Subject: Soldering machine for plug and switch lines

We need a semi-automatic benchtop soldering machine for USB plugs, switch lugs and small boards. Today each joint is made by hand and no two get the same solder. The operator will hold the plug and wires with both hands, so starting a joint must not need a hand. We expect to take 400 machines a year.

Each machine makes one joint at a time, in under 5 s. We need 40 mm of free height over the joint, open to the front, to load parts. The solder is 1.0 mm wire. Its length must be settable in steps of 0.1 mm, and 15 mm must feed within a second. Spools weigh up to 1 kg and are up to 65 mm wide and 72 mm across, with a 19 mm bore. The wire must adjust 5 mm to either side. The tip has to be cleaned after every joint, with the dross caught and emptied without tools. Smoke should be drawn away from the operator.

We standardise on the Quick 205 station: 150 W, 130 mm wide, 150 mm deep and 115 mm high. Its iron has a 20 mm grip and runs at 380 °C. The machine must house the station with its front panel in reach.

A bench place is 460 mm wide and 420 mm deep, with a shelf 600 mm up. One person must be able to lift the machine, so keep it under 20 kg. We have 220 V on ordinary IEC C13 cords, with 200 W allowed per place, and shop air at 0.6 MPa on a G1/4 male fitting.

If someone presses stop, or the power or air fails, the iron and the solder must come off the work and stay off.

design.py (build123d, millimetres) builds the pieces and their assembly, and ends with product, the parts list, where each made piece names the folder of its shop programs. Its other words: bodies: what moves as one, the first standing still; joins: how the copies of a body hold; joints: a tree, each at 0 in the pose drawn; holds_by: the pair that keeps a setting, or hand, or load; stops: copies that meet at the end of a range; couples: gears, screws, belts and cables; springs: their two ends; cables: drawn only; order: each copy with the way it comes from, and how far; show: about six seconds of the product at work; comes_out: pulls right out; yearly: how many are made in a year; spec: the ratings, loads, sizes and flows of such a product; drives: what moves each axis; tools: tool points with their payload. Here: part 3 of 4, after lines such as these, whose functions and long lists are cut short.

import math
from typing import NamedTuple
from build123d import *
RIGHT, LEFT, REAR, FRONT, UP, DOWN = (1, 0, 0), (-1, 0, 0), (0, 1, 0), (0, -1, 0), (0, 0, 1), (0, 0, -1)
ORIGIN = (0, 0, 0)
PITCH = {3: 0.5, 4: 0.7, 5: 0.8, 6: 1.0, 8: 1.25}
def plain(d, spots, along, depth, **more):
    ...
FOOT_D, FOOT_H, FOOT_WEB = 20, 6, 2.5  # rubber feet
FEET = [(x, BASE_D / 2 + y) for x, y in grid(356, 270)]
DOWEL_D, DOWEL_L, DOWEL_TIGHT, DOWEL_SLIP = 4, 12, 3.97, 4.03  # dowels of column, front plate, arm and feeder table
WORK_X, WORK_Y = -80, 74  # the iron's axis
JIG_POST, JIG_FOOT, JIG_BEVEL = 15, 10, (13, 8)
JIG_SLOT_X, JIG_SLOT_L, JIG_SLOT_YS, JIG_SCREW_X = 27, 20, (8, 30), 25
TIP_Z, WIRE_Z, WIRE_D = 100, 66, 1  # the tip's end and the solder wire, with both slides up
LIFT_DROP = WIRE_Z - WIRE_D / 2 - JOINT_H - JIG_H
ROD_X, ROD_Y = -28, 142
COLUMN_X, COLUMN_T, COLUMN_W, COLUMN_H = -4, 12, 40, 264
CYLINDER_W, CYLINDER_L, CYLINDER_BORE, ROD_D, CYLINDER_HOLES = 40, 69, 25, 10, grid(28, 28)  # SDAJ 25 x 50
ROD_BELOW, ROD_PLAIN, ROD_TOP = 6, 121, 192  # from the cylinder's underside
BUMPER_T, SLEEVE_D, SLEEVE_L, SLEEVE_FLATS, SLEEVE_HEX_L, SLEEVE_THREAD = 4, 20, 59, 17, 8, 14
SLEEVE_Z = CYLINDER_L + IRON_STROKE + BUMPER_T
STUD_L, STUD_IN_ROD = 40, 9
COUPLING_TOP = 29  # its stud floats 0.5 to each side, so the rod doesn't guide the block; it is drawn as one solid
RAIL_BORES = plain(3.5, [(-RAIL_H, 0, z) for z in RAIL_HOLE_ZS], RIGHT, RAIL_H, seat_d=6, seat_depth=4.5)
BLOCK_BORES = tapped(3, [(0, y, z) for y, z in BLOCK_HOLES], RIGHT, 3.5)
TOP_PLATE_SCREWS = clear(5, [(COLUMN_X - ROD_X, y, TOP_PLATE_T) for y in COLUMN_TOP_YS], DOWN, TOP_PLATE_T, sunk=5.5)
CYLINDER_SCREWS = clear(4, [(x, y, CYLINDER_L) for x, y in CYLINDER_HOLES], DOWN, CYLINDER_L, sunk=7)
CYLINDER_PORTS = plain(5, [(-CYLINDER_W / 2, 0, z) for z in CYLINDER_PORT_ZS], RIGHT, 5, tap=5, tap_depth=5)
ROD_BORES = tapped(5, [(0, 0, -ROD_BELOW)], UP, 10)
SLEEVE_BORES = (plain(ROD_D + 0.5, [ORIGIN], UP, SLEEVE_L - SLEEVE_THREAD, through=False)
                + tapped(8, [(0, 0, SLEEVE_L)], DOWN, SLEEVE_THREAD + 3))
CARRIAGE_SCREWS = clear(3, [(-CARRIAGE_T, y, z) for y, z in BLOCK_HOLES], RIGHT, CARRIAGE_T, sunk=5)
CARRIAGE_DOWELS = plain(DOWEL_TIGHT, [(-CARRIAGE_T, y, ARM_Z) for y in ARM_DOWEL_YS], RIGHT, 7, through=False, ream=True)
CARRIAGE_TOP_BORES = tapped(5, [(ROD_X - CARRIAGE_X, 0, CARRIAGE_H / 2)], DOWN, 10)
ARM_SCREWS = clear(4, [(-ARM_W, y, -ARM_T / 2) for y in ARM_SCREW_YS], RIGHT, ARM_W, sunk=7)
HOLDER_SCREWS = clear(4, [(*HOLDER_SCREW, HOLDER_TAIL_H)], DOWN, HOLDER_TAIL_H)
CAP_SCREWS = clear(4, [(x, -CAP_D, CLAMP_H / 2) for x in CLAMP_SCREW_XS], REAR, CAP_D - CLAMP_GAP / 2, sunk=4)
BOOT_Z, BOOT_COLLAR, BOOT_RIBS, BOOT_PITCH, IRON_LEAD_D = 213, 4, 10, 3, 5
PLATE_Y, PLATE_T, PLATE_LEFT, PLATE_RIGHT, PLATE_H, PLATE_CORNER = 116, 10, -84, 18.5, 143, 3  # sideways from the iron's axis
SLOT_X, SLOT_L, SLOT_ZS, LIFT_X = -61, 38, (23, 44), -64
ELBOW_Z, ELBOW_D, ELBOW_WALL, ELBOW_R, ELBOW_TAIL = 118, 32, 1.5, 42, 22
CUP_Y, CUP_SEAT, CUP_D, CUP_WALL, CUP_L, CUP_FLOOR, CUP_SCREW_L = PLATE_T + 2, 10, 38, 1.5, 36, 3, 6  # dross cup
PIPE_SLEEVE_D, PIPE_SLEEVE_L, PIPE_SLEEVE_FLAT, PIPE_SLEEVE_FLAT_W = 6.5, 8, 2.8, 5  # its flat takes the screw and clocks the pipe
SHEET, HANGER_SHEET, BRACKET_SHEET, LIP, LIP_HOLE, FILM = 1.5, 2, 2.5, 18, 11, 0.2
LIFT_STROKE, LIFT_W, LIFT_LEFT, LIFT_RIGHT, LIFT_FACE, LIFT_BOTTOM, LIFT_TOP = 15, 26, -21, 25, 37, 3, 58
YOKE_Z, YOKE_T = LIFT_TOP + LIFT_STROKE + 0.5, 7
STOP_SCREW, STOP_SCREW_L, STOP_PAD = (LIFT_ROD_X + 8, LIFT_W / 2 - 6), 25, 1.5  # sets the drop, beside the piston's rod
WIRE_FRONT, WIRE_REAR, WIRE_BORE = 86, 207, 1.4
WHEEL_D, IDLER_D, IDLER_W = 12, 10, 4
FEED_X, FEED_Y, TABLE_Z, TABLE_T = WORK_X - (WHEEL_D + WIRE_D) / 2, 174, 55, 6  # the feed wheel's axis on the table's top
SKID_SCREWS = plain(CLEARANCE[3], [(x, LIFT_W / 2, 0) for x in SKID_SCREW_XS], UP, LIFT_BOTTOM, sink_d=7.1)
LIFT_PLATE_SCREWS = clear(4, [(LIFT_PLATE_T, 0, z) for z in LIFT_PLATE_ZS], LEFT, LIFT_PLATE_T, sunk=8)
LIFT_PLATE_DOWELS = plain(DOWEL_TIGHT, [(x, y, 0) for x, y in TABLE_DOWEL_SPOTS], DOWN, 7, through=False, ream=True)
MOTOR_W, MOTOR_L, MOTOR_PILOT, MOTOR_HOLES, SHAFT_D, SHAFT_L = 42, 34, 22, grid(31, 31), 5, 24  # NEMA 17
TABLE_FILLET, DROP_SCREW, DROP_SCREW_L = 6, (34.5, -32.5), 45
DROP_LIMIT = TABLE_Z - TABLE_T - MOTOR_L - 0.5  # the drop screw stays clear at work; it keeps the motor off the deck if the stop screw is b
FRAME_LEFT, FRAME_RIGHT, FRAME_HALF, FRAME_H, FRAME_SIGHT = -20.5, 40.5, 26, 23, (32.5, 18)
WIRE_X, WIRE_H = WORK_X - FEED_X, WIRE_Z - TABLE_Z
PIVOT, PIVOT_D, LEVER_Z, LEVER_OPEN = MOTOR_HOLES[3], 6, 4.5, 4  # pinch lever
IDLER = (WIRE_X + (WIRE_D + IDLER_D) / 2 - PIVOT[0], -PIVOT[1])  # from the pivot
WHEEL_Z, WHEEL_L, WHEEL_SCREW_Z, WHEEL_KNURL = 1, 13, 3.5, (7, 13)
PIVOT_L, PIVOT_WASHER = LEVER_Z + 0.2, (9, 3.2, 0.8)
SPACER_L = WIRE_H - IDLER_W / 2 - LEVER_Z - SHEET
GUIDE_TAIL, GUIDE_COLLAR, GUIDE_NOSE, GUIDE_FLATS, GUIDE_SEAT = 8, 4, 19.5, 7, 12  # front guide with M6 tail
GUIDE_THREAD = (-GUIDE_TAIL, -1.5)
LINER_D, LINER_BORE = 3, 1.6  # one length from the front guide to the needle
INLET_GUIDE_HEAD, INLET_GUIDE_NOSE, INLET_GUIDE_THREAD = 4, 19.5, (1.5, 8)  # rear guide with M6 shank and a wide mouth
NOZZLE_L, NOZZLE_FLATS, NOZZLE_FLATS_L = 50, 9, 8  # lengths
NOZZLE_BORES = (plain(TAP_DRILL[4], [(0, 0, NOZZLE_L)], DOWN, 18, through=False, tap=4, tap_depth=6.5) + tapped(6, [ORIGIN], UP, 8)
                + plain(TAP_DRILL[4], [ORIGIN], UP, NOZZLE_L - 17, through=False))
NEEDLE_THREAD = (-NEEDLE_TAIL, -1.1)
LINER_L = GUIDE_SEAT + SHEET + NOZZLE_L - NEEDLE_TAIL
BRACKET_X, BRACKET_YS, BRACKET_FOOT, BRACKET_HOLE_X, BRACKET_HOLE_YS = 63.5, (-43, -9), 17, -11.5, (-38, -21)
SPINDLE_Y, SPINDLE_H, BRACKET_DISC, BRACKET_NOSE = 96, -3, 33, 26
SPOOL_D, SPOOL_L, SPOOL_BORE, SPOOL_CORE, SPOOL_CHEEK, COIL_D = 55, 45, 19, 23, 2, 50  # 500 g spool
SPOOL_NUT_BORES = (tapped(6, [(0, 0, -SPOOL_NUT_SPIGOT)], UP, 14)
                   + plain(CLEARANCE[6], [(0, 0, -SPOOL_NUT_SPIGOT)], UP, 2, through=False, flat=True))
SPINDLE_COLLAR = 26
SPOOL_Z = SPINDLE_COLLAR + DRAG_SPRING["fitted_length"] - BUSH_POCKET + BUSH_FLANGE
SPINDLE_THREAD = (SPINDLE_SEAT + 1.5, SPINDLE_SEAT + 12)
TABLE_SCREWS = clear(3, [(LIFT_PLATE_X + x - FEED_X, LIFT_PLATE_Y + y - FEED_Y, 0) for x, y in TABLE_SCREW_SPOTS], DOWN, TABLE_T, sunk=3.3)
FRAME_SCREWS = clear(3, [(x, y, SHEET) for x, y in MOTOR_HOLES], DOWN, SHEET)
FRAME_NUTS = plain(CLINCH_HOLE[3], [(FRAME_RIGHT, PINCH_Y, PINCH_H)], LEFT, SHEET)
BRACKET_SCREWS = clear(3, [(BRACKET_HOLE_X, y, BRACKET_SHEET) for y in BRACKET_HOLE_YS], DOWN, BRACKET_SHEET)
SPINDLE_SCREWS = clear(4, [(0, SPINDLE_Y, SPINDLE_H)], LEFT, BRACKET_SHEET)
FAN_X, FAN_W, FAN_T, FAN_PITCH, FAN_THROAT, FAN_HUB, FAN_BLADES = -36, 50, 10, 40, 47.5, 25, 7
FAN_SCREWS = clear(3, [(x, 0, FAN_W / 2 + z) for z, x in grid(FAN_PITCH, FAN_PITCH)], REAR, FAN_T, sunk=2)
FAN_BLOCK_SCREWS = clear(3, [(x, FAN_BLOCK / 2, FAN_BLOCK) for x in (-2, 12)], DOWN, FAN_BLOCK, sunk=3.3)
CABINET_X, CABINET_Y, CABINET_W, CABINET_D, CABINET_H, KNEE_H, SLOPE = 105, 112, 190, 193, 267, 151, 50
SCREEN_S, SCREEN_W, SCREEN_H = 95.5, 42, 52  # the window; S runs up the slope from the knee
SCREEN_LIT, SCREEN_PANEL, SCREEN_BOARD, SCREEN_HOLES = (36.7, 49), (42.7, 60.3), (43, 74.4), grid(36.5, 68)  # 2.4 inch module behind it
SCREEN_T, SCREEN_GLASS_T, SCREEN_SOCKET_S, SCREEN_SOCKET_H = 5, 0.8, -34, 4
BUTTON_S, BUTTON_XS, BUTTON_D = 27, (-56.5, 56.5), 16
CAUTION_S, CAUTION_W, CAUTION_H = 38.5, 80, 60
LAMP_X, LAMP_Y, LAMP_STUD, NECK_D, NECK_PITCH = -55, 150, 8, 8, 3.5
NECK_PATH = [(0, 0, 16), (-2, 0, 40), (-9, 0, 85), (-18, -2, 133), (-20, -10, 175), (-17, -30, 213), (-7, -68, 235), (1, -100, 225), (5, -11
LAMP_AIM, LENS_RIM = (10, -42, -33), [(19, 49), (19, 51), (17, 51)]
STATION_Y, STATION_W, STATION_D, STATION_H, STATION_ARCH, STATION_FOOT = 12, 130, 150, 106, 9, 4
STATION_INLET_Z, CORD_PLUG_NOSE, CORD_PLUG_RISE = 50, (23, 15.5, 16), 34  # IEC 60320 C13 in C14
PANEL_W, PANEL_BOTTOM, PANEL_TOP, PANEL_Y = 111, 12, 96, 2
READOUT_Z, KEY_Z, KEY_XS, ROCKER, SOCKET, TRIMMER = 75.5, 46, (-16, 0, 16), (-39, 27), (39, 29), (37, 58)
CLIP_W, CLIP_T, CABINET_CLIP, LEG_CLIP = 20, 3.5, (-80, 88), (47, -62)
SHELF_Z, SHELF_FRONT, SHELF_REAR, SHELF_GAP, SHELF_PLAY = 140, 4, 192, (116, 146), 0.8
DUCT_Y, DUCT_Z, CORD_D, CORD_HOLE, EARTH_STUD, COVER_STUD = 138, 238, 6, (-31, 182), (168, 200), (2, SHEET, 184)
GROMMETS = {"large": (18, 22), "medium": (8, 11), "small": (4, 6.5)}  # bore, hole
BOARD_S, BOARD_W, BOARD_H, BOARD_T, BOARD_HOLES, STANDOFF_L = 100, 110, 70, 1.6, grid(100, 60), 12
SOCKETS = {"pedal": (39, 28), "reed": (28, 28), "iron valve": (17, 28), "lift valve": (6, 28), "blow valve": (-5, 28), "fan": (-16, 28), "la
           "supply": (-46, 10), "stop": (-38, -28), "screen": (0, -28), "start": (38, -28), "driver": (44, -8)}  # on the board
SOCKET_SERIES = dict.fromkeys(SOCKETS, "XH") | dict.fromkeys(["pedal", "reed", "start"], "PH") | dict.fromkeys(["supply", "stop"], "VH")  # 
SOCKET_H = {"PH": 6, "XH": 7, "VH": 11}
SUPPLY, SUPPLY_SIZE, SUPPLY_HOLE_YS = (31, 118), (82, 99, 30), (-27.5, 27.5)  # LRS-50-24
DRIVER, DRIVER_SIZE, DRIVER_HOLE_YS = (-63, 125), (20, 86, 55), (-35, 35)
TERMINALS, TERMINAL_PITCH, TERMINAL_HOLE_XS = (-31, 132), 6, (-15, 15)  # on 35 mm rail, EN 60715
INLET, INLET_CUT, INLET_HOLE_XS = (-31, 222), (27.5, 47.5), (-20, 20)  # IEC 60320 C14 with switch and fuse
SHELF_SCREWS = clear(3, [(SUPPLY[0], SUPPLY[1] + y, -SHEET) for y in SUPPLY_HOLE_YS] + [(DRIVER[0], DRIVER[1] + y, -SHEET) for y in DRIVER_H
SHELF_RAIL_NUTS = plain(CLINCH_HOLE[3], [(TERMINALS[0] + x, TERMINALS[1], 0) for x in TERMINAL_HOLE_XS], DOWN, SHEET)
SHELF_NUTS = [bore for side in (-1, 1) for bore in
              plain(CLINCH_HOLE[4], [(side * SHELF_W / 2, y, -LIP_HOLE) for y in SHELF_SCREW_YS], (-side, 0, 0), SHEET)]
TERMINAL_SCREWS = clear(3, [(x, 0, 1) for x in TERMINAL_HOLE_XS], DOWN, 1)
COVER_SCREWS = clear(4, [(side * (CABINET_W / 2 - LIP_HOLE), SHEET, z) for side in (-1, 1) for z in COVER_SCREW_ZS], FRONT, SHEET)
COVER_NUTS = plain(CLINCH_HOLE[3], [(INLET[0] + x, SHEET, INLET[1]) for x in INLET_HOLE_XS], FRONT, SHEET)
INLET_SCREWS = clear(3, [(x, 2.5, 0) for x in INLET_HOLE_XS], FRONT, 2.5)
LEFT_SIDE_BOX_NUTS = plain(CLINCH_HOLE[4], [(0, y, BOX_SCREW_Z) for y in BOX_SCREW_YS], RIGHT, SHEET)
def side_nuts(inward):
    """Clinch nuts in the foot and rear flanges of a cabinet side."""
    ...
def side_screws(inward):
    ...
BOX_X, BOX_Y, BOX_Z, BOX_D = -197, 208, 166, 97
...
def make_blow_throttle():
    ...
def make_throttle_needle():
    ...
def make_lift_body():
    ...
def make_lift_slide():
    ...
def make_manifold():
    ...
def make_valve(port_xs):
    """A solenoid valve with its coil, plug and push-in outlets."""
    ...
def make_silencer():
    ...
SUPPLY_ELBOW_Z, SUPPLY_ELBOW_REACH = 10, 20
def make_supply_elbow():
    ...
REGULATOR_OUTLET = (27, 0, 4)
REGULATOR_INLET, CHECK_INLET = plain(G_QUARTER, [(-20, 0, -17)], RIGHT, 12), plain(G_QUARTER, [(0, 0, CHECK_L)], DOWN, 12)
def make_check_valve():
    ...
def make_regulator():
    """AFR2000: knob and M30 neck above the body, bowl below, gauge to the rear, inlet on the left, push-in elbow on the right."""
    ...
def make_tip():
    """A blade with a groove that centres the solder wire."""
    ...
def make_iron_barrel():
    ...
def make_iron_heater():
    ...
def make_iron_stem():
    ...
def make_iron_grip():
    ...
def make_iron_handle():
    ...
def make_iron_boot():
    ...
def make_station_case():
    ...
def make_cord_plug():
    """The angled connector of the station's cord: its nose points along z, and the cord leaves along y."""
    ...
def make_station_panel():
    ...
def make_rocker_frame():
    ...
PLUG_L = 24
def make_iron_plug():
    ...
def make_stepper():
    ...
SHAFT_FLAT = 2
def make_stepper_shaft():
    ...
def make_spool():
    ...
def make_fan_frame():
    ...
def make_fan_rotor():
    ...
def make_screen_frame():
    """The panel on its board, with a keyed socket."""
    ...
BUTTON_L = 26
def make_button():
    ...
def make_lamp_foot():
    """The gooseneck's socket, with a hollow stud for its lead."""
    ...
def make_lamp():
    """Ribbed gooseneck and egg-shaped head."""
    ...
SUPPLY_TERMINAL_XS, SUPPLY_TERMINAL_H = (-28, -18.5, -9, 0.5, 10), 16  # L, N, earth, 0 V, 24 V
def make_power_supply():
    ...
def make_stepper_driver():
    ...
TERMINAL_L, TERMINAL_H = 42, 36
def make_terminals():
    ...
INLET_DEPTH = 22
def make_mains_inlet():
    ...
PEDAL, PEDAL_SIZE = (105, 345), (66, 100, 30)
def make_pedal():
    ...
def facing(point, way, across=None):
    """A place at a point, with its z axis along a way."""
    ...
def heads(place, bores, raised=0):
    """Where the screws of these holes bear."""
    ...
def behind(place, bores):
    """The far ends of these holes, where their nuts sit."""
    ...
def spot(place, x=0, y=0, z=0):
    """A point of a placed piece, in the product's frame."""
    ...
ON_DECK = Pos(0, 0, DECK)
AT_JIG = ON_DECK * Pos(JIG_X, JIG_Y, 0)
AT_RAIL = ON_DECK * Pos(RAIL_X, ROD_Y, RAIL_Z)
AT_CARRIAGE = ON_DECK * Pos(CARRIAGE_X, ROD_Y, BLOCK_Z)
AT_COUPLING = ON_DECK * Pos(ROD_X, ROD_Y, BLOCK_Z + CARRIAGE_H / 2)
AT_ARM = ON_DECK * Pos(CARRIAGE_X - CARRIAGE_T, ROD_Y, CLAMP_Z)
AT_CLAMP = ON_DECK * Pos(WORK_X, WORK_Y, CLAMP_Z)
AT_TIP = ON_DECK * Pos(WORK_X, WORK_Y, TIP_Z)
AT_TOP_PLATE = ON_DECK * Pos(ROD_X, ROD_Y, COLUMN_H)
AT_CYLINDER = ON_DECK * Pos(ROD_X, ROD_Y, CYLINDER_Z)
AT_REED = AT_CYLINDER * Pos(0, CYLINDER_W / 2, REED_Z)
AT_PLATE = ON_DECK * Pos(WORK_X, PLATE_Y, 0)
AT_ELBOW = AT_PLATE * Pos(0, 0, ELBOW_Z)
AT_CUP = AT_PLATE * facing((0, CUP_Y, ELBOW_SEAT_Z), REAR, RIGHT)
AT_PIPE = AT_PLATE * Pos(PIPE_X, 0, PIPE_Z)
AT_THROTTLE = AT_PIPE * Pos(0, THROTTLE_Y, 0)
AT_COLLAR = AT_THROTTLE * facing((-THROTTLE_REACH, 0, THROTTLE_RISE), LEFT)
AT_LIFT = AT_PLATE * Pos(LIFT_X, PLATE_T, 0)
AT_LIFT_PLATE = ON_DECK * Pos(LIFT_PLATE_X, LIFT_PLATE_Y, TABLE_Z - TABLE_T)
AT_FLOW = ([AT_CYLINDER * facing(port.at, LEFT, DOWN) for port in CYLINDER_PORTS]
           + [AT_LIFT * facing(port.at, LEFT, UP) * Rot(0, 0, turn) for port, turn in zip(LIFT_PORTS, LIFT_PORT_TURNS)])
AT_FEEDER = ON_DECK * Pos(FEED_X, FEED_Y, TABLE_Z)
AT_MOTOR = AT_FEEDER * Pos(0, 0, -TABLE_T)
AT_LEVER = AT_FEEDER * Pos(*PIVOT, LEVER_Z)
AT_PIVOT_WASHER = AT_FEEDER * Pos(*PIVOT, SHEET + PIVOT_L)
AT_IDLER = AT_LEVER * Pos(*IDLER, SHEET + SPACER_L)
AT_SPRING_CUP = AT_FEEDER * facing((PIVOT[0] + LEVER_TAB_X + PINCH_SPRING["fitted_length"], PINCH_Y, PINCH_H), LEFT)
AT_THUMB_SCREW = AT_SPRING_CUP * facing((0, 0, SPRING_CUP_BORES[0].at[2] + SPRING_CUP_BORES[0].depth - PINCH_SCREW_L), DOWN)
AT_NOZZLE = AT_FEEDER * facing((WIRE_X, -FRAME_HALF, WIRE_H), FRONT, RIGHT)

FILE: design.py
AT_WIRE = ON_DECK * facing((WORK_X, WIRE_REAR, WIRE_Z), FRONT)
AT_BRACKET = AT_FEEDER * Pos(BRACKET_X, 0, 0)
AT_SPINDLE = AT_BRACKET * facing((-BRACKET_SHEET, SPINDLE_Y, SPINDLE_H), LEFT, UP)
AT_SPOOL = AT_SPINDLE * Pos(0, 0, SPOOL_Z)
AT_FAN = ON_DECK * Pos(FAN_X, PLATE_Y, 0)
AT_FAN_BLOCK = AT_FAN * Pos(0, FAN_T, 0)
AT_ROTOR = AT_FAN * facing((0, 0, FAN_W / 2), REAR)
AT_CABINET = ON_DECK * Pos(CABINET_X, CABINET_Y, 0)
AT_LEFT_SIDE, AT_RIGHT_SIDE = (AT_CABINET * Pos(side * CABINET_W / 2, 0, 0) for side in (-1, 1))
AT_SLOPE = AT_CABINET * Location(SLOPE_PLANE)
AT_SCREEN = AT_SLOPE * Pos(0, SCREEN_S, -SHEET)
AT_BUTTONS = [AT_SLOPE * Pos(x, BUTTON_S, 0) for x in BUTTON_XS]
AT_BOARD = AT_SLOPE * facing((0, BOARD_S, -SHEET - STANDOFF_L), DOWN, LEFT)
AT_LAMP = AT_CABINET * Pos(LAMP_X, LAMP_Y, CABINET_H)
AT_EARTH = AT_LEFT_SIDE * facing((0, *EARTH_STUD), RIGHT, FRONT)
AT_DUCT = AT_LEFT_SIDE * facing((0, DUCT_Y, DUCT_Z), RIGHT, REAR)

AT_SHELF = AT_CABINET * Pos(0, 0, SHELF_Z)
AT_SUPPLY, AT_DRIVER, AT_TERMINALS = (AT_SHELF * Pos(x, y, 0) for x, y in (SUPPLY, DRIVER, TERMINALS))
AT_COVER = AT_CABINET * Pos(0, CABINET_D, 0)
AT_INLET = AT_COVER * Pos(INLET[0], SHEET, INLET[1])
AT_COVER_EARTH = AT_COVER * facing(COVER_STUD, FRONT, LEFT)
AT_STUDS = [AT_EARTH, AT_COVER_EARTH]  # self-clinching, their ribbed heads flush in the sheet, on spots that are masked from the powder
AT_LUGS = [stud * Pos(0, 0, SHEET + TOOTH_WASHER[2] + tier * (TOOTH_WASHER[2] + LUG_T + EARTH_NUT_H))  # incoming earth, onward earth, rear cover
           for stud, tier in ((AT_EARTH, 0), (AT_EARTH, 1), (AT_COVER_EARTH, 0))]
AT_STATION = AT_CABINET * Pos(0, STATION_Y, 0)
AT_CORD_PLUG = AT_STATION * facing((CORD_HOLE[0], STATION_D, STATION_INLET_Z), FRONT, RIGHT)
AT_PANEL = AT_STATION * facing((0, PANEL_Y, 0), FRONT, RIGHT)
AT_SOCKET = AT_PANEL * Pos(*SOCKET, 0)
AT_BOX = ON_DECK * Pos(BOX_X, BOX_Y, BOX_Z)
AT_BOX_END, AT_LID = AT_BOX * Pos(BOX_W, 0, 0), AT_BOX * Pos(0, 0, BOX_H)
AT_HANGER = AT_BOX * Pos(REGULATOR_X, BOX_D, REGULATOR_Z)
AT_REGULATOR = AT_HANGER * Pos(0, REGULATOR_Y, 0)
AT_MANIFOLD = AT_BOX * Pos(*MANIFOLD, SHEET)
AT_VALVES = [AT_MANIFOLD * Pos(0, y, MANIFOLD_SIZE[2]) for y in VALVE_YS]  # lift, iron, blow
AT_SUPPLY_ELBOW = AT_MANIFOLD * facing(MANIFOLD_PORTS[0].at, REAR, UP)
AT_CLIPS = [AT_CABINET * facing((CABINET_CLIP[0], 0, CABINET_CLIP[1]), FRONT, RIGHT), AT_BOX * facing((SHEET, *LEG_CLIP), RIGHT, REAR)]
AT_PEDAL = Pos(*PEDAL, 0)
AT_JIG_WASHERS = [AT_JIG * Pos(JIG_SCREW_X, y, JIG_FOOT) for y in JIG_SLOT_YS]
AT_SLOT_WASHERS = [AT_PLATE * facing((LIFT_X, 0, z), FRONT) for z in SLOT_ZS]
AT_COVER_WASHERS = (heads(AT_LEFT_SIDE, side_screws(1)) + heads(AT_RIGHT_SIDE, side_screws(-1)) + heads(AT_COVER, COVER_SCREWS)
                    + heads(AT_BOX_END, BOX_END_SCREWS) + heads(AT_BOX, TRAY_SCREWS) + heads(AT_LID, LID_SCREWS))
AT_SHELF_WASHERS, AT_SPINDLE_WASHER = heads(AT_SHELF, SHELF_SCREWS), heads(AT_BRACKET, SPINDLE_SCREWS)[0]

if __name__ == "__main__":
    cap = {size: make_cap_screw(*size) for size in [(3, 8), (3, 10), (3, 12), (3, 16), (3, 35), (4, 10), (4, 16), (4, 20), (4, 25), (4, 70), (5, 16), (5, DROP_SCREW_L), (6, 20)]}
    dome = {size: make_button_screw(*size) for size in [(3, 6), (3, 12), (3, 16), (4, 8), (5, 12)]}
    clinch = {m: make_clinch_nut(m) for m in CLINCH_BODY}
    washer, tooth_washer, small_tooth_washer, thin_nut_3 = tube(*WASHER), tube(*TOOTH_WASHER), tube(*SMALL_TOOTH_WASHER), make_nut(3, 5.5, 1.5)
    grommet = {size: make_grommet(size) for size in GROMMETS}
    thin_nut_5, thin_nut_8, button_nut, gland_nut = make_nut(5, 8, 2.5), make_nut(8, 13, 4), make_nut(BUTTON_D, 19, 3), make_nut(GLAND_D, 15, 3)
    foot = turned([(FOOT_D - 3, 0), (FOOT_D, FOOT_H)], plain(5.2, [ORIGIN], UP, FOOT_H, seat_d=10.5, seat_depth=FOOT_H - FOOT_WEB))
    dowel = turned([(DOWEL_D - 0.8, 0), (DOWEL_D, 0.4), (DOWEL_D, DOWEL_L - 0.4), (DOWEL_D - 0.8, DOWEL_L)])
    flow_needle, flow_elbow, valve, silencer = make_flow_needle(), make_flow_elbow(), make_valve(VALVE_PORT_XS), make_silencer()
    skid_screw, release_collar, screen_standoff = make_sunk_screw(3, 8), tube(11.5, 4.1, 5), tube(6, 3, SCREEN_T)
    earth_stud, earth_lug, earth_nut = turned([(4, 0), (4, 11.5), (3.1, 12)]), make_earth_lug(), make_nut(4, 7, EARTH_NUT_H)
    standoff, key, button, clip = tube(7, 3, STANDOFF_L), pad(15, 9, 4, 2), make_button(), make_cable_clip()

    assembly = Compound(children=[
        ON_DECK * make_base(),  # Base-1
        *[Pos(x, y, 0) * foot for x, y in FEET],  # Foot
        *[facing((x, y, FOOT_H - FOOT_WEB), DOWN) * dome[5, 12] for x, y in FEET],  # Foot screw
        *[ON_DECK * Pos(x, y, -DOWEL_L / 2) * dowel for x, y in DOWELS],  # Dowel
        *[place * Pos(0, 0, -DOWEL_L / 2) * dowel for place in heads(AT_CARRIAGE, CARRIAGE_DOWELS) + heads(AT_LIFT_PLATE, LIFT_PLATE_DOWELS)],  # Dowel
        AT_JIG * make_jig(),  # Jig-1
        *[place * washer for place in AT_JIG_WASHERS + AT_SLOT_WASHERS],  # Washer
        *[place * Pos(0, 0, WASHER[2]) * cap[4, 20] for place in AT_JIG_WASHERS],  # Jig screw

        ON_DECK * Pos(COLUMN_X, ROD_Y, 0) * make_column(),  # Column-1
        *[place * cap[6, 20] for place in heads(ON_DECK, COLUMN_SCREWS)],  # Column screw
        AT_RAIL * make_rail(),  # Rail-1
        *[place * cap[3, 10] for place in heads(AT_RAIL, RAIL_BORES)],  # Rail screw
        AT_TOP_PLATE * make_cylinder_plate(),  # Cylinder plate-1
        *[place * cap[5, 16] for place in heads(AT_TOP_PLATE, TOP_PLATE_SCREWS) + heads(ON_DECK, PLATE_SCREWS)],  # Plate screw
        AT_CYLINDER * make_cylinder_body(),  # Cylinder body-1
        *[place * cap[4, 70] for place in heads(AT_CYLINDER, CYLINDER_SCREWS)],  # Cylinder screw
        AT_REED * make_reed_switch(),  # Reed switch-1
        *[place * make_set_screw(2.5, 4) for place in heads(AT_REED, REED_BORES)],  # Reed screw
        *[place * flow_needle for place in AT_FLOW],  # Flow needle
        *[place * flow_elbow for place in AT_FLOW],  # Flow elbow
        AT_CYLINDER * make_cylinder_rod(),  # Cylinder rod-1
        AT_CYLINDER * Pos(0, 0, SLEEVE_Z - BUMPER_T) * tube(SLEEVE_D - 1, ROD_D + 0.5, BUMPER_T),  # Bumper-1
        AT_CYLINDER * Pos(0, 0, SLEEVE_Z) * make_stop_sleeve(),  # Stop sleeve-1
        AT_CYLINDER * Pos(0, 0, SLEEVE_Z + SLEEVE_L) * thin_nut_8,  # Thin nut M8-1
        AT_CYLINDER * Pos(0, 0, STUD_IN_ROD - ROD_BELOW) * turned(shank(5, STUD_L)),  # Rod stud-1
        AT_CYLINDER * facing((0, 0, -ROD_BELOW), DOWN) * thin_nut_5,  # Rod nut-1
        AT_COUPLING * make_floating_joint(),  # Floating joint-1
        *[AT_COUPLING * Pos(0, 0, z) * thin_nut_5 for z in (0, COUPLING_TOP)],  # Thin nut M5
        AT_CARRIAGE * make_guide_block(),  # Guide block-1
        AT_CARRIAGE * make_carriage(),  # Carriage-1
        *[place * cap[3, 8] for place in heads(AT_CARRIAGE, CARRIAGE_SCREWS)],  # Carriage screw
        AT_ARM * make_arm(),  # Arm-1
        *[place * cap[4, 25] for place in heads(AT_ARM, ARM_SCREWS)],  # Arm screw
        AT_CLAMP * make_iron_holder(),  # Iron holder-1
        *[place * cap[4, 16] for place in heads(AT_CLAMP, HOLDER_SCREWS)],  # Holder screw
        AT_CLAMP * make_clamp_cap(),  # Clamp cap-1
        *[place * cap[4, 20] for place in heads(AT_CLAMP, CAP_SCREWS)],  # Clamp screw
        AT_TIP * make_iron_grip(),  # Iron grip-1
        AT_TIP * make_iron_handle(),  # Iron handle-1
        AT_TIP * Pos(0, 0, BOOT_Z) * make_iron_boot(),  # Iron boot-1
        AT_TIP * make_iron_stem(),  # Iron stem-1
        AT_TIP * make_iron_heater(),  # Iron heater-1
        AT_TIP * make_iron_barrel(),  # Iron barrel-1
        AT_TIP * make_tip(),  # Tip-1

        AT_PLATE * make_front_plate(),  # Front plate-1
        AT_ELBOW * make_dross_elbow(),  # Dross elbow-1
        AT_ELBOW * Pos(0, PLATE_T / 2, ELBOW_D / 2 + 8) * make_set_screw(4, 8),  # Elbow screw-1
        AT_CUP * make_dross_cup(),  # Dross cup-1
        AT_ELBOW * Pos(0, CUP_Y + CUP_SEAT / 2, ELBOW_D / 2 + CUP_SCREW_L) * turned(shank(3, CUP_SCREW_L) + [(12, 0), (12, 2.5)]),  # Cup screw-1
        AT_PIPE * make_blow_pipe(),  # Blow pipe-1
        AT_PIPE * facing((0, (PLATE_T - PIPE_SLEEVE_L) / 2, 0), REAR, UP) * make_pipe_sleeve(),  # Pipe sleeve-1
        AT_PIPE * Pos(0, PLATE_T / 2, PIPE_SLEEVE_FLAT + 20) * cap[4, 20],  # Pipe screw-1
        AT_THROTTLE * make_blow_throttle(),  # Blow throttle-1
        AT_THROTTLE * Pos(0, 0, THROTTLE_RISE + 10) * make_throttle_needle(),  # Throttle needle-1
        *[place * release_collar for place in (AT_COLLAR, AT_THROTTLE * facing((0, -THROTTLE_SPARE, THROTTLE_RISE + 1), FRONT))],  # Release collar

        AT_LIFT * make_lift_body(),  # Lift body-1
        *[place * Pos(0, 0, WASHER[2]) * cap[4, 16] for place in AT_SLOT_WASHERS],  # Slot screw
        AT_LIFT * make_lift_skid(),  # Lift skid-1
        *[place * skid_screw for place in heads(AT_LIFT, SKID_SCREWS, raised=(SUNK_HEAD - SKID_SCREWS[0].sink_d) / 2)],  # Skid screw
        AT_LIFT * make_lift_slide(),  # Lift slide-1
        AT_LIFT * Pos(*STOP_SCREW, LIFT_TOP + LIFT_DROP + STOP_PAD + STOP_SCREW_L) * make_stop_screw(),  # Stop screw-1
        AT_LIFT * Pos(*STOP_SCREW, YOKE_Z + YOKE_T) * thin_nut_5,  # Stop nut-1
        AT_LIFT_PLATE * make_lift_plate(),  # Lift plate-1
        *[place * cap[4, 16] for place in heads(AT_LIFT_PLATE, LIFT_PLATE_SCREWS)],  # Lift screw
        AT_FEEDER * make_feeder_table(),  # Feeder table-1
        *[place * cap[3, 10] for place in heads(AT_FEEDER, TABLE_SCREWS)],  # Table screw
        AT_FEEDER * Pos(*DROP_SCREW, DROP_LIMIT + DROP_SCREW_L - TABLE_Z) * cap[5, DROP_SCREW_L],  # Drop screw-1
        AT_FEEDER * Pos(*DROP_SCREW, 0) * thin_nut_5,  # Thin nut M5-3
        AT_FEEDER * make_feeder_frame(),  # Feeder frame-1
        AT_MOTOR * make_stepper(),  # Stepper-1
        AT_MOTOR * make_stepper_shaft(),  # Stepper shaft-1
        *[place * dome[3, 12] for place in heads(AT_FEEDER, FRAME_SCREWS[:3])],  # Motor screw
        AT_FEEDER * Pos(0, 0, WHEEL_Z) * make_feed_wheel(),  # Feed wheel-1
        AT_FEEDER * facing((-SHAFT_FLAT - 4, 0, WHEEL_Z + WHEEL_SCREW_Z), LEFT) * make_set_screw(3, 4),  # Set screw-1
        AT_FEEDER * Pos(*PIVOT, SHEET) * make_pivot_bush(),  # Pivot bush-1
        AT_PIVOT_WASHER * tube(*PIVOT_WASHER),  # Pivot washer-1
        AT_PIVOT_WASHER * Pos(0, 0, PIVOT_WASHER[2]) * cap[3, 16],  # Pivot screw-1
        AT_LEVER * make_pinch_lever(),  # Pinch lever-1
        AT_IDLER * Pos(0, 0, -SPACER_L) * make_idler_spacer(),  # Idler spacer-1
        AT_IDLER * tube(5.2, 3, IDLER_W),  # Idler inner ring-1
        AT_IDLER * tube(IDLER_D, 5.3, IDLER_W),  # Idler outer ring-1
        AT_IDLER * Pos(0, 0, IDLER_W) * cap[3, 10],  # Idler screw-1
        AT_LEVER * facing((*IDLER, 0), DOWN) * thin_nut_3,  # Idler nut-1
        AT_SPRING_CUP * make_pinch_spring(),  # Pinch spring-1
        AT_SPRING_CUP * make_spring_cup(),  # Spring cup-1
        AT_THUMB_SCREW * make_thumb_screw(),  # Thumb screw-1
        *[place * thin_nut_3 for place in heads(AT_FEEDER, FRAME_NUTS)],  # Thin nut M3
        AT_FEEDER * facing((WIRE_X, SHEET - FRAME_HALF, WIRE_H), REAR, RIGHT) * make_wire_guide(),  # Wire guide-1
        AT_FEEDER * facing((WIRE_X, FRAME_HALF, WIRE_H), FRONT) * make_inlet_guide(),  # Inlet guide-1
        AT_FEEDER * facing((WIRE_X, FRAME_HALF - SHEET, WIRE_H), FRONT) * make_nut(6, 10, 3),  # Guide nut-1
        AT_NOZZLE * make_nozzle(),  # Nozzle-1
        AT_NOZZLE * Pos(0, 0, -SHEET - GUIDE_SEAT) * tube(LINER_D, LINER_BORE, LINER_L),  # Liner-1
        AT_NOZZLE * Pos(0, 0, NOZZLE_L) * make_needle(),  # Needle-1
        AT_WIRE * turned([(WIRE_D, 0), (WIRE_D, WIRE_REAR - WIRE_FRONT)]),  # Solder wire-1
        AT_BRACKET * make_spool_bracket(),  # Spool bracket-1
        *[place * cap[3, 8] for place in heads(AT_BRACKET, BRACKET_SCREWS)],  # Bracket screw
        AT_SPINDLE * make_spool_spindle(),  # Spool spindle-1
        AT_SPINDLE_WASHER * tooth_washer,  # Spindle lock washer-1
        AT_SPINDLE_WASHER * Pos(0, 0, TOOTH_WASHER[2]) * cap[4, 10],  # Spindle screw-1
        AT_SPINDLE * Pos(0, 0, SPINDLE_COLLAR) * make_drag_spring(),  # Drag spring-1
        AT_SPOOL * make_spool_bush(),  # Spool bush-1
        AT_SPOOL * make_spool(),  # Spool-1
        AT_SPOOL * Pos(0, 0, SPOOL_CHEEK) * tube(COIL_D, SPOOL_CORE, SPOOL_L - 2 * SPOOL_CHEEK),  # Solder coil-1
        AT_SPOOL * Pos(0, 0, SPOOL_L) * make_spool_nut(),  # Spool nut-1

        AT_FAN_BLOCK * make_fan_block(),  # Fan block-1
        *[place * cap[3, 12] for place in heads(AT_FAN_BLOCK, FAN_BLOCK_SCREWS)],  # Fan block screw
        AT_FAN * make_fan_frame(),  # Fan frame-1
        AT_ROTOR * make_fan_rotor(),  # Fan rotor-1
        *[place * dome[3, 16] for place in heads(AT_FAN, FAN_SCREWS[:2])],  # Fan screw

        AT_CABINET * make_cabinet_shell(),  # Cabinet shell-1
        AT_LEFT_SIDE * make_left_side(),  # Left side-1
        AT_RIGHT_SIDE * make_right_side(),  # Right side-1
        *[place * cap[4, 10] for place in heads(ON_DECK, HOUSING_SCREWS)],  # Housing screw
        *[place * clinch[4] for place in behind(AT_LEFT_SIDE, side_nuts(1) + LEFT_SIDE_BOX_NUTS) + behind(AT_RIGHT_SIDE, side_nuts(-1))],  # Clinch nut M4
        *[place * clinch[4] for place in behind(AT_SHELF, SHELF_NUTS) + behind(AT_BOX, LEG_NUTS) + behind(AT_BOX_END, BOX_END_NUTS)],  # Clinch nut M4
        *[place * clinch[3] for place in behind(AT_FEEDER, FRAME_NUTS) + behind(AT_SHELF, SHELF_RAIL_NUTS) + behind(AT_COVER, COVER_NUTS)],  # Clinch nut M3
        *[place * tooth_washer for place in AT_COVER_WASHERS],  # Cover lock washer
        *[place * Pos(0, 0, TOOTH_WASHER[2]) * dome[4, 8] for place in AT_COVER_WASHERS],  # Cover screw
        AT_SCREEN * make_screen_frame(),  # Screen frame-1
        AT_SCREEN * Pos(0, 0, -SCREEN_GLASS_T) * pad(*SCREEN_LIT, 0.3, SCREEN_GLASS_T),  # Screen glass-1
        *[AT_SCREEN * Pos(x, y, -SCREEN_T) * screen_standoff for x, y in SCREEN_HOLES],  # Short standoff
        *[AT_SCREEN * facing((x, y, -SCREEN_T - BOARD_T), DOWN) * dome[3, 6] for x, y in SCREEN_HOLES],  # Screen screw
        AT_BUTTONS[0] * button,  # Start button-1
        AT_BUTTONS[1] * button,  # Stop button-1
        *[place * facing((0, 0, -SHEET), DOWN) * button_nut for place in AT_BUTTONS],  # Button nut
        AT_SLOPE * Pos(0, CAUTION_S, 0) * make_caution_label(),  # Caution label-1
        *[AT_BOARD * Pos(x, y, -STANDOFF_L) * standoff for x, y in BOARD_HOLES],  # Weld standoff
        AT_BOARD * make_controller_board(),  # Controller board-1
        *[AT_BOARD * Pos(x, y, BOARD_T) * dome[3, 6] for x, y in BOARD_HOLES],  # Small screw
        *[place * small_tooth_washer for place in AT_SHELF_WASHERS],  # Small lock washer
        *[place * Pos(0, 0, SMALL_TOOTH_WASHER[2]) * dome[3, 6] for place in AT_SHELF_WASHERS],  # Small screw
        *[place * dome[3, 6] for place in heads(AT_TERMINALS, TERMINAL_SCREWS) + heads(AT_INLET, INLET_SCREWS)],  # Small screw
        AT_LAMP * make_lamp_foot(),  # Lamp foot-1
        AT_LAMP * make_lamp(),  # Lamp-1
        AT_LAMP * facing(NECK_PATH[-1], LAMP_AIM) * turned([*LENS_RIM, (10, 52.5)]),  # Lamp lens-1
        AT_LAMP * facing((0, 0, -SHEET), DOWN) * make_nut(LAMP_STUD, 13, 3),  # Lamp nut-1
        *[place * earth_stud for place in AT_STUDS],  # Earth stud
        *[place * Pos(0, 0, -TOOTH_WASHER[2]) * tooth_washer for place in AT_LUGS],  # Tooth washer
        *[place * earth_lug for place in AT_LUGS],  # Earth lug
        *[place * Pos(0, 0, LUG_T) * earth_nut for place in AT_LUGS],  # Earth nut
        AT_SHELF * make_shelf(),  # Shelf-1
        AT_SUPPLY * make_power_supply(),  # Power supply-1
        AT_DRIVER * make_stepper_driver(),  # Stepper driver-1
        AT_TERMINALS * make_terminals(),  # Terminals-1
        AT_COVER * make_rear_cover(),  # Rear cover-1
        AT_INLET * make_mains_inlet(),  # Mains inlet-1
        AT_STATION * make_station_case(),  # Station case-1
        *[place * cap[4, 16] for place in heads(ON_DECK, STATION_SCREWS)],  # Station screw
        AT_CORD_PLUG * make_cord_plug(),  # Cord plug-1
        AT_PANEL * make_station_panel(),  # Station panel-1
        AT_PANEL * Pos(0, READOUT_Z, 0) * pad(22, 13, 1, 0.6),  # Station readout-1
        *[AT_PANEL * Pos(x, KEY_Z, 0) * key for x in KEY_XS],  # Station key
        AT_PANEL * Pos(*ROCKER, 0) * make_rocker_frame(),  # Rocker frame-1
        AT_PANEL * Pos(*ROCKER, 0) * pad(15, 11, 0.5, 4),  # Station rocker-1
        AT_SOCKET * turned([(20, 0), (20, 2), (16, 2), (16, 7)]),  # Station socket-1
        AT_SOCKET * make_iron_plug(),  # Iron plug-1
        *[place * clip for place in AT_CLIPS],  # Cable clip
        AT_PEDAL * make_pedal(),  # Pedal-1

        AT_BOX * make_valve_box(),  # Valve box-1
        AT_BOX * make_box_leg(),  # Box leg-1
        AT_BOX_END * make_box_end(),  # Box end-1
        AT_HANGER * make_regulator_hanger(),  # Regulator hanger-1
        AT_LID * make_box_lid(),  # Box lid-1
        AT_BOX * facing((WARNING[0], 0, WARNING[1]), FRONT, RIGHT) * make_warning_label(),  # Warning label-1
        *[place * grommet["large"] for place in [AT_DUCT] + [AT_BOX * Pos(x, y, 0) for x, y in FLOOR_HOLES]],  # Large grommet
        AT_LID * Pos(*LID_HOLE, 0) * grommet["medium"],  # Grommet-1
        AT_BOX * facing((REED_HOLE[0], 0, REED_HOLE[1]), REAR) * grommet["small"],  # Small grommet-1
        AT_BOX * Pos(*GLAND, SHEET) * make_gland(3.2),  # Gland-1
        AT_SHELF * facing((*CORD_HOLE, -SHEET), DOWN) * make_gland(CORD_D),  # Cord gland-1

        *[place * gland_nut for place in (AT_BOX * facing((*GLAND, 0), DOWN), AT_SHELF * Pos(*CORD_HOLE, 0))],  # Gland nut
        AT_MANIFOLD * make_manifold(),  # Manifold-1
        *[place * valve for place in AT_VALVES[:2]],  # Slide valve
        AT_VALVES[2] * make_valve(VALVE_PORT_XS[:1]),  # Blow valve-1
        *[place * cap[3, 35] for station in AT_VALVES for place in heads(station, VALVE_SCREWS)],  # Valve screw
        AT_SUPPLY_ELBOW * make_supply_elbow(),  # Supply elbow-1
        *[place * silencer for place in heads(AT_MANIFOLD, MANIFOLD_PORTS[1:])],  # Silencer
        AT_REGULATOR * make_regulator(),  # Regulator-1
        AT_REGULATOR * facing(REGULATOR_INLET[0].at, LEFT) * make_check_valve(),  # Check valve-1
        AT_REGULATOR * Pos(0, 0, HANGER_SHEET) * make_nut(REGULATOR_NECK, 35, 6),  # Regulator nut-1
    ])


# ================================================================ cables and tubes: points are measured from the deck
def near(place, x=0, y=0, z=0):
    """A point of a placed piece, measured from the deck."""
    return spot(ON_DECK.inverse() * place, x, y, z)


def cable(d, finish, stops, first=(), last=()):
    bodies = [*first, *["frame"] * (len(stops) - len(first) - len(last)), *last]
    return {"d": d, "finish": finish, "through": [[body, spot(ON_DECK, *point), [round(v, 4) for v in way]] for body, (point, way) in zip(bodies, stops)]}


def laid(d, finish, corners, radius=None, **ends):
    """A run of straights and bends."""
    return cable(d, finish, rounded_way(corners, radius or 3.3 * d), **ends)


def draped(points, start, end):
    """The stops of a run that hangs in free curves. At each it heads along the arc through its two neighbours."""
    chords = [Vector(b) - Vector(a) for a, b in zip(points, points[1:])]
    ways = [(a / a.length ** 2 + b / b.length ** 2).normalized() for a, b in zip(chords, chords[1:])]
    return list(zip(points, [start, *ways, end]))


def socket(name, out=14):
    """The first two corners of a lead that is plugged into the controller."""
    return [near(AT_BOARD, *SOCKETS[name], BOARD_T + rise) for rise in (SOCKET_H[SOCKET_SERIES[name]], SOCKET_H["XH"] + out)]


def ducted(name, angle, to_x):
    """From a socket through the grommet in the cabinet's side, in its own lane."""
    start = socket(name)
    _, y, z = near(AT_DUCT * Rot(0, 0, angle), 5.5)
    return [*start, (start[0][0], y, z), (to_x, y, z)]


def to_coil(valve_place, height):
    x, y, z = near(valve_place, COIL_X, 0, COIL_H)
    return [(x, y, height), (x, y, z)]


def dropped(hole, lane, top, bottom):
    """Down through a grommet in the valve box's floor."""
    x, y, _ = near(AT_BOX * Pos(*FLOOR_HOLES[hole]), *lane)
    return [(x, y, top), (x, y, bottom)]


def from_valve(valve_place, port, top):
    x, y, z = near(valve_place, VALVE_PORT_XS[port], 0, VALVE_PORT_H - 8)
    return [(x, y, z), (x, y, top)]


def to_elbow(place, out):
    return [near(place, BANJO_REACH + reach, 0, BANJO_Z) for reach in (out, -8)]


def to_supply(terminal, height):
    x, y, z = near(AT_SUPPLY, SUPPLY_TERMINAL_XS[terminal], SUPPLY_SIZE[1] / 2 - 6, SUPPLY_TERMINAL_H)
    return [(x, y, height), (x, y, z)]


def from_terminal(pole, y, height):
    """pole: -1 live, 0 earth, 1 neutral."""
    x, y, z = near(AT_TERMINALS, pole * TERMINAL_PITCH, y, TERMINAL_H)
    return [(x, y, z), (x, y, height)]


def to_inlet(pole, low, y):
    """From a terminal to the inlet, in a loop that lets the rear cover be lifted away."""
    end = near(AT_INLET, pole * TERMINAL_PITCH, -INLET_DEPTH, 14)
    return from_terminal(pole, 12, low) + [near(AT_CABINET, 40, TERMINALS[1] + 12, low), near(AT_CABINET, 40, y, end[2]), (end[0], CABINET_Y + y, end[2]), end]


def to_lug(place, out):
    return [near(place, 0, -reach, 2.1) for reach in (out, 7)]


def to_button(place, name):
    return socket(name, 12) + [near(place, 0, 0, -BUTTON_L - out) for out in (11, 0)]


BLACK, CLEAR, EARTH = "black rubber", "#e4e4e0 plastic", "#7fb020 plastic"
IRON_LEAD = draped(  # its arch takes the stroke, and stays above the upper flow control
    [near(AT_TIP, 0, 0, 240), (-67, 132, 354), (-69, 150, 336), (-56, 177, 288), (-42, 194, 280), (-5, 207, 281), (20, 233, 279),
     (50, 241, 288), (68, 264, 299), (53, 289, 300), (24, 269, 293), (30, 243, 294), (48, 233, 287), (67, 248, 280), (55, 277, 277), (29, 270, 283),
     (25, 244, 288), (40, 217, 283), (43, 192, 261), (34, 165, 230), (32, 130, 191), (30, 109, 160), (27, 105, 130), near(AT_CLIPS[0], 0, 15, CLIP_T + 3)], UP, DOWN
) + draped([near(AT_CLIPS[0], 0, -5, CLIP_T + 3), (34, 99, 44), (46, 96, 36), (77, 79, 37), (113, 65, 44), (129, 71, 43), near(AT_SOCKET, 0, 0, PLUG_L)], DOWN, REAR)
AIR_HOSE = rounded_way(
    [near(AT_SUPPLY_ELBOW, SUPPLY_ELBOW_REACH - 10, 0, SUPPLY_ELBOW_Z), near(AT_SUPPLY_ELBOW, 53, 0, SUPPLY_ELBOW_Z), near(AT_LID, *LID_HOLE, -34), near(AT_LID, *LID_HOLE, -1)], 31
) + draped(
    [near(AT_LID, *LID_HOLE, 3), (-186, 249, 303), (-188, 241, 303), (-167, 193, 306), (-99, 200, 290), (-34, 212, 278), (-4, 222, 276), (22, 247, 299), (37, 293, 311), (21, 314, 321),
     (-53, 304, 335), (-127, 300, 326), (-176, 281, 307), (-184, 244, 311), (-154, 218, 304), (-103, 240, 293), (-62, 280, 282), (-74, 322, 262), (-86, 331, 200),
     near(AT_REGULATOR * Pos(REGULATOR_OUTLET), 0, 0, -10)], UP, DOWN)

# Rails and leads
#   220 V, 1 A: fused and switched inlet (2 A) -> terminals -> station (150 W, by a cord gripped in a gland) and 24 V supply.
#   Earth: inlet -> its own lug and nut on the cabinet stud; a second lug and nut -> terminals -> cover stud.
#   24 V, 2.2 A: supply -> controller J1. 5 V, 0.5 A: the controller's converter -> microcontroller, screen, driver inputs.
#   Switched 24 V: J1 -> stop button (J2, opens and latches) -> stepper driver (J6) and valve coils. With it open the feed is dead and both slides rise.
#   Stepper, 1.3 A a phase: driver (2.2 A) -> four-core lead. Valves, 0.11 A each: transistors -> J7 iron, J8 lift, J9 blow.
#   Fan, 0.08 A: J10. Lamp, 0.12 A: J11. Inputs: J3 start button, J4 pedal, J5 head-up reed switch (24 V, 6 mA). Screen: J12.
#   Plugs: supply VH 2, stop VH 3, contacts PH 2, valves XH 2, fan and lamp XH 3, screen XH 4, driver XH 5. Leads that share a plug swap without damage.
#   Iron heater and thermocouple: station -> five-core lead, which also earths the tip.
#   Air, 0.4 MPa: check valve -> regulator -> 6 mm hose -> manifold -> valves -> 4 mm tubes. At rest the valves feed both cylinders' lower ports.
#   The gauge reads the air that the check valve holds in; the regulator lets it out when its knob is turned down.
#   The pedal's lead is 2 m long and is drawn without its spare length
CABLES = [
    cable(IRON_LEAD_D, BLACK, IRON_LEAD, first=["head"]),
    cable(6, CLEAR, AIR_HOSE),
    laid(4, CLEAR, from_valve(AT_VALVES[1], 0, 245) + dropped(1, (3, -4.5), 245, 115) + [(-140, 195, 120), (-130, 166, 139), (-73, 150, 192)] + to_elbow(AT_FLOW[0], 28)),
    laid(4, CLEAR, from_valve(AT_VALVES[1], 1, 252) + dropped(1, (-3.5, -4), 252, 122) + [(-138, 204, 126), (-128, 173, 141), (-75, 157, 194), (-59, 152, 236), (-56, 152, 286)]
         + to_elbow(AT_FLOW[1], 8)),
    laid(4, CLEAR, from_valve(AT_VALVES[2], 0, 245) + dropped(1, (-5, 1.5), 245, 108) + [(-156, 205, 116), near(AT_COLLAR, 0, 0, 20), near(AT_COLLAR)]),
    laid(4, BLACK, from_valve(AT_VALVES[0], 0, 245) + dropped(0, (4, -2), 245, 125) + [(-177, 195, 85)] + to_elbow(AT_FLOW[2], 40), last=["lift base"] * 2),
    laid(4, BLACK, from_valve(AT_VALVES[0], 1, 252) + dropped(0, (-1, -3.5), 252, 135) + [(-180, 195, 102)] + to_elbow(AT_FLOW[3], 22), last=["lift base"] * 2),
    laid(3, BLACK, ducted("iron valve", 90, 0)[:-1] + to_coil(AT_VALVES[1], DUCT_Z + 5.5)),
    laid(3, BLACK, ducted("lift valve", 150, 0) + to_coil(AT_VALVES[0], 242)),
    laid(3, BLACK, ducted("blow valve", 30, 0) + to_coil(AT_VALVES[2], 243)),
    laid(2.5, BLACK, ducted("reed", 210, BOX_X + REED_HOLE[0]) + [near(AT_BOX, REED_HOLE[0], y, REED_HOLE[1]) for y in (14, -16)]
         + [(-9, 174, 272), near(AT_REED, 0, 12, 3), near(AT_REED, 0, 0, 3)]),
    laid(3, BLACK, ducted("fan", 330, 0) + [(-14, 258, 233)] + dropped(1, (5.5, 1), 233, 104) + [(-128, 222, 100), (-128, 222, 2), (-50, 222, 2), (FAN_X, 152, 2)]
         + [near(AT_ROTOR, 0, 0, FAN_T + out) for out in (12, 0)]),
    laid(3, BLACK, ducted("pedal", 270, 0) + [(-14, 240.5, 232)] + [near(AT_BOX, *GLAND, z) for z in (66, -18)]
         + [near(AT_CLIPS[1], 0, y, CLIP_T + 3) for y in (14, -14)] + [(-186, 215, 79), (-191, 175, 21), (-204, 148, 3), (-209, 158, -14.4)]
         + [(-180, 180, -14.4), (PEDAL[0], 290, -14.4), near(AT_PEDAL, 0, -15, 4), near(AT_PEDAL, 0, 0, 4)]),
    laid(4, BLACK, [near(AT_DRIVER, 0, 13, DRIVER_SIZE[2]), near(AT_DRIVER, 0, 13, DUCT_Z - SHELF_Z), near(AT_DUCT, 0, 0, -10), (-14, 260, DUCT_Z)]
         + dropped(1, (0.5, 4.5), DUCT_Z, 100) + [(-136, 200, 96), near(AT_MOTOR, -50, 0, 5 - MOTOR_L), near(AT_MOTOR, -27, 0, 5 - MOTOR_L)], last=["lift"] * 3),
    laid(4, "grey plastic", socket("driver", 26) + [near(AT_DRIVER, x, -9, DRIVER_SIZE[2] - 4.5) for x in (19, 4)]),
    laid(2.5, BLACK, to_button(AT_BUTTONS[0], "start")),
    laid(2.5, BLACK, to_button(AT_BUTTONS[1], "stop")),
    laid(1, "grey plastic", socket("screen", 6) + [near(AT_SCREEN, 0, SCREEN_SOCKET_S, -SCREEN_T - BOARD_T - SCREEN_SOCKET_H - out) for out in (16, -SCREEN_SOCKET_H)]),
    laid(2.5, BLACK, socket("lamp") + [near(AT_LAMP, x, 0, z) for x, z in ((82, -19), (0, -19), (0, NECK_PATH[0][2]))]),
    laid(2, "red plastic", socket("supply", 24) + to_supply(4, 200)),
    laid(2, BLACK, socket("supply", 30) + to_supply(3, 196)),
    laid(2.4, "brown plastic", to_inlet(-1, 208, 154)),
    laid(2.4, "blue plastic", to_inlet(1, 200, 162)),
    laid(2.4, EARTH, [near(AT_INLET, x, -INLET_DEPTH - out, -12) for x, out in ((0, 0), (0, 12), (-18, 70), (-45, 70))] + to_lug(AT_LUGS[0], 32)),
    laid(2.4, EARTH, from_terminal(0, 12, 222) + to_lug(AT_LUGS[1], 27)),
    laid(2.4, EARTH, from_terminal(0, -5, 214) + [near(AT_COVER_EARTH, x, y, z) for x, y, z in ((-65, -30, 66), (-65, -30, 16))] + to_lug(AT_LUGS[2], 30)),
    laid(2.4, "brown plastic", from_terminal(-1, -15, 194) + to_supply(0, 186)),
    laid(2.4, "blue plastic", from_terminal(1, -15, 186) + to_supply(1, 180)),
    laid(2.4, EARTH, from_terminal(0, -15, 190) + to_supply(2, 190)),
    laid(CORD_D, BLACK, [near(AT_CABINET, *CORD_HOLE, STATION_INLET_Z + CORD_PLUG_RISE), near(AT_SHELF, *CORD_HOLE, 28), near(AT_TERMINALS, 0, TERMINAL_L / 2, 28)]),
    cable(WIRE_D, "steel", draped([near(AT_WIRE), (WORK_X - 7, 238, 72), near(AT_SPOOL, (COIL_D + WIRE_D) / 2, 0, SPOOL_L / 2)], REAR, REAR), first=["wire", "lift", "lift"]),
]


# ================================================================ the product
def made(material, finish, *names, **more):
    return {name: {"folder": name.lower().replace(" ", "_"), "material": material, "finish": finish, **more} for name in names}


def standard(name, *pieces, finish="zinc steel"):
    return {piece: {"bought": name, "finish": finish} for piece in pieces}


def bought(name, material, finish, grams, threads=()):
    return {"bought": name, "material": material, "finish": finish, "grams": grams, **({"threads": list(threads)} if threads else {})}


def thread(male, d, start, end, pitch=None):
    """A thread on the piece's z axis."""
    return [{"male": male, "d": d, "pitch": pitch or PITCH[d], "from": [0, 0, start], "to": [0, 0, end]}]


def taps(bores, pitch=None):
    return [{"male": False, "d": b.tap or b.d, "pitch": pitch or PITCH[b.tap], "from": b.at, "to": Vector(b.at) + Vector(b.along) * (b.tap_depth or b.depth)} for b in bores]


def copies(name, *numbers):
    """copies("Foot", 4) gives the first four, copies("Foot", 3, 4) the third to the fourth."""
    first, last = (1, *numbers)[-2:]
    return [f"{name}-{n}" for n in range(first, last + 1)]


def one(*names):
    return [f"{name}-1" for name in names]


def put(what, way=None, travel=30):
    """way: the side that it comes from, or a list of moves from its place outward."""
    if isinstance(way, list):
        return {"put": what, "path": way}
    return {"put": what, **({"from": way, "travel": travel} if way else {})}


def group(name, steps, way, travel=30):
    return [{"group": name, "steps": steps}, put([f"@{name}"], way, travel)]


def earthed(number, way):
    return [put([f"{name}-{number}"], way) for name in ("Tooth washer", "Earth lug", "Earth nut")]


def cover_screws(first, last, way):
    return [put(copies(name, first, last), way) for name in ("Cover lock washer", "Cover screw")]


def joined(kind, base, names):
    return [[name, base, kind] for name in names]


ALUMINIUM, STEEL_SHEET, STRONG_SHEET, BRASS, WHITE = "aluminium 6061-T6", "steel DC01", "structural steel S355", "brass C360", "#eeeef6 paint"
CYLINDER = "pneumatic compact cylinder SDAJ 25x50-S, double rod, magnetic piston, NBR seals"
LIFT = "pneumatic compact slide cylinder, bore 16, stroke 15, with ball guide"
FLOW = "meter-out flow control elbow SL4-M5"
THROTTLE = "push-in needle throttle elbow, 4 mm"
IRON = "induction soldering iron 48 V 150 W with thermocouple, for Quick 205"
STATION = "soldering station Quick 205, 220 V 150 W, with thermostat and thermal fuse"
STEPPER = "stepper motor NEMA 17, 34 mm, 1.3 A, 0.3 N m"
FAN, SCREEN, LAMP = "fan 5010 with brushless motor, 24 V 2 W", "touch screen module 2.4 inch, serial, 5 V 0.5 W", "LED gooseneck lamp 24 V 3 W"
SOLDER = "solder wire 1.0 mm, flux-cored, 500 g spool"
OUT_OF_SLOPE, INTO_SLOPE = tuple(SLOPE_PLANE.z_dir), tuple(-SLOPE_PLANE.z_dir)
IRON_PARTS = one("Iron grip", "Iron handle", "Iron boot", "Iron stem", "Iron heater")
STATION_PARTS = one("Station case", "Station panel", "Station readout", "Rocker frame", "Station rocker", "Station socket") + copies("Station key", 3)
FEED_LENGTH = 16

product = {
    "name": "Semi-automatic benchtop soldering machine",
    "yearly": 400,
    "pieces": {
        **made(ALUMINIUM, WHITE, "Base"),
        **made(ALUMINIUM, "aluminium", "Jig", "Column", "Cylinder plate", "Arm", "Iron holder", "Clamp cap", "Front plate", "Lift plate", "Feeder table", "Dross cup"),
        **made(ALUMINIUM, "aluminium", "Carriage", threads=taps(CARRIAGE_TOP_BORES)),
        **made(ALUMINIUM, "aluminium", "Spool nut", threads=taps(SPOOL_NUT_BORES[:1])),
        **made(ALUMINIUM, "black paint", "Fan block"),
        **made("aluminium 5052-H32", "aluminium", "Lift skid"),
        **made(STEEL_SHEET, WHITE, "Cabinet shell", "Left side", "Right side", "Rear cover", "Valve box", "Box leg", "Box end", "Box lid"),
        **made(STRONG_SHEET, WHITE, "Regulator hanger"),
        **made("galvanised steel DX51D", "zinc steel", "Shelf"),
        **made(STRONG_SHEET, "blackened steel", "Feeder frame", "Pinch lever"),
        **made(STRONG_SHEET, "nickel", "Spool bracket"),
        **made(BRASS, "brass", "Stop sleeve", threads=taps(SLEEVE_BORES[1:])),
        **made(BRASS, "brass", "Pivot bush", "Idler spacer", "Spring cup", "Pipe sleeve"),
        **made("stainless steel 303", "stainless steel", "Nozzle", threads=taps(NOZZLE_BORES[:2])),
        **made(BRASS, "brass", "Wire guide", threads=thread(True, 6, *GUIDE_THREAD)),
        **made("acetal (POM)", "white plastic", "Spool bush"),
        **made("acetal (POM)", "white plastic", "Inlet guide", threads=thread(True, 6, *INLET_GUIDE_THREAD)),
        **made("steel C45", "blackened steel", "Feed wheel"),
        **made("free-cutting steel 11SMnPb30", "nickel", "Spool spindle", threads=thread(True, 6, *SPINDLE_THREAD)),
        **made("stainless steel 303", "stainless steel", "Needle", threads=thread(True, 4, *NEEDLE_THREAD)),
        **made("stainless steel 304", "stainless steel", "Dross elbow", inside="brass"),
        **made("copper", "copper", "Blow pipe"),
        **made("spring steel", "steel", "Pinch spring", "Drag spring"),
        **made("PET", "#f0dc1e plastic", "Caution label"),
        **made("PET", "#d9d9e2 plastic", "Warning label"),
        **made("FR4", "green plastic", "Controller board"),

        **standard("ISO4762 M3x8", "Carriage screw", "Bracket screw"),
        **standard("ISO4762 M3x10", "Rail screw", "Table screw", "Idler screw"),
        **standard("ISO4762 M3x12", "Fan block screw"),
        **standard("ISO4762 M3x16", "Pivot screw"),
        **standard("ISO4762 M3x35", "Valve screw"),
        **standard("ISO4762 M4x10", "Housing screw", "Spindle screw"),
        **standard("ISO4762 M4x16", "Holder screw", "Slot screw", "Lift screw", "Station screw"),
        **standard("ISO4762 M4x20", "Jig screw", "Clamp screw", "Pipe screw"),
        **standard("ISO4762 M4x25", "Arm screw"),
        **standard("ISO4762 M4x70", "Cylinder screw"),
        **standard("ISO4762 M5x16", "Plate screw"),
        **standard("ISO4762 M6x20", "Column screw"),
        **standard("ISO10642 M3x8", "Skid screw"),
        **standard("ISO7380 M3x6", "Small screw", "Screen screw"),
        **standard("ISO7380 M3x12", "Motor screw"),
        **standard("ISO7380 M3x16", "Fan screw", finish="blackened steel"),
        **standard("ISO7380 M4x8", "Cover screw"),
        **standard("ISO7380 M5x12", "Foot screw"),
        **standard("ISO4026 M2.5x4", "Reed screw"),
        **standard("ISO4026 M3x4", "Set screw"),
        **standard("ISO4026 M4x8", "Elbow screw"),
        **standard("ROD M5x40", "Rod stud", finish="blackened steel"),
        **standard("ISO2338 4x12", "Dowel", finish="steel"),
        **standard("ISO4032 M4", "Earth nut"),
        **standard("ISO4035 M3", "Thin nut M3", "Idler nut"),
        **standard("ISO4035 M5", "Thin nut M5", "Rod nut", "Stop nut"),
        **standard("ISO4035 M6", "Guide nut"),
        **standard("ISO4035 M8", "Thin nut M8"),
        **standard("ISO7089 M4", "Washer"),
        **standard("GLAND M12", "Gland", "Cord gland", finish="black plastic"),
        **standard("CLINCH M3", "Clinch nut M3"),
        **standard("CLINCH M4", "Clinch nut M4"),
        **standard("STUD M4x12", "Earth stud"),
        **standard("BEARING 623", "Idler inner ring", "Idler outer ring", finish="steel"),

        "Foot": bought("rubber foot 20 x 6 with steel washer, for M5", "rubber", BLACK, 3),
        "Rail": bought("linear guide rail MGN12, 120 mm", "steel", "blackened steel", 78),
        "Guide block": bought("linear guide block MGN12H", "steel", "blackened steel", 54, taps(BLOCK_BORES)),
        "Cylinder body": bought(CYLINDER, "aluminium", "aluminium", 210, taps(CYLINDER_PORTS)),
        "Cylinder rod": bought(CYLINDER, "steel", "chrome", 115, taps(ROD_BORES) + thread(True, 8, ROD_PLAIN, ROD_TOP)),
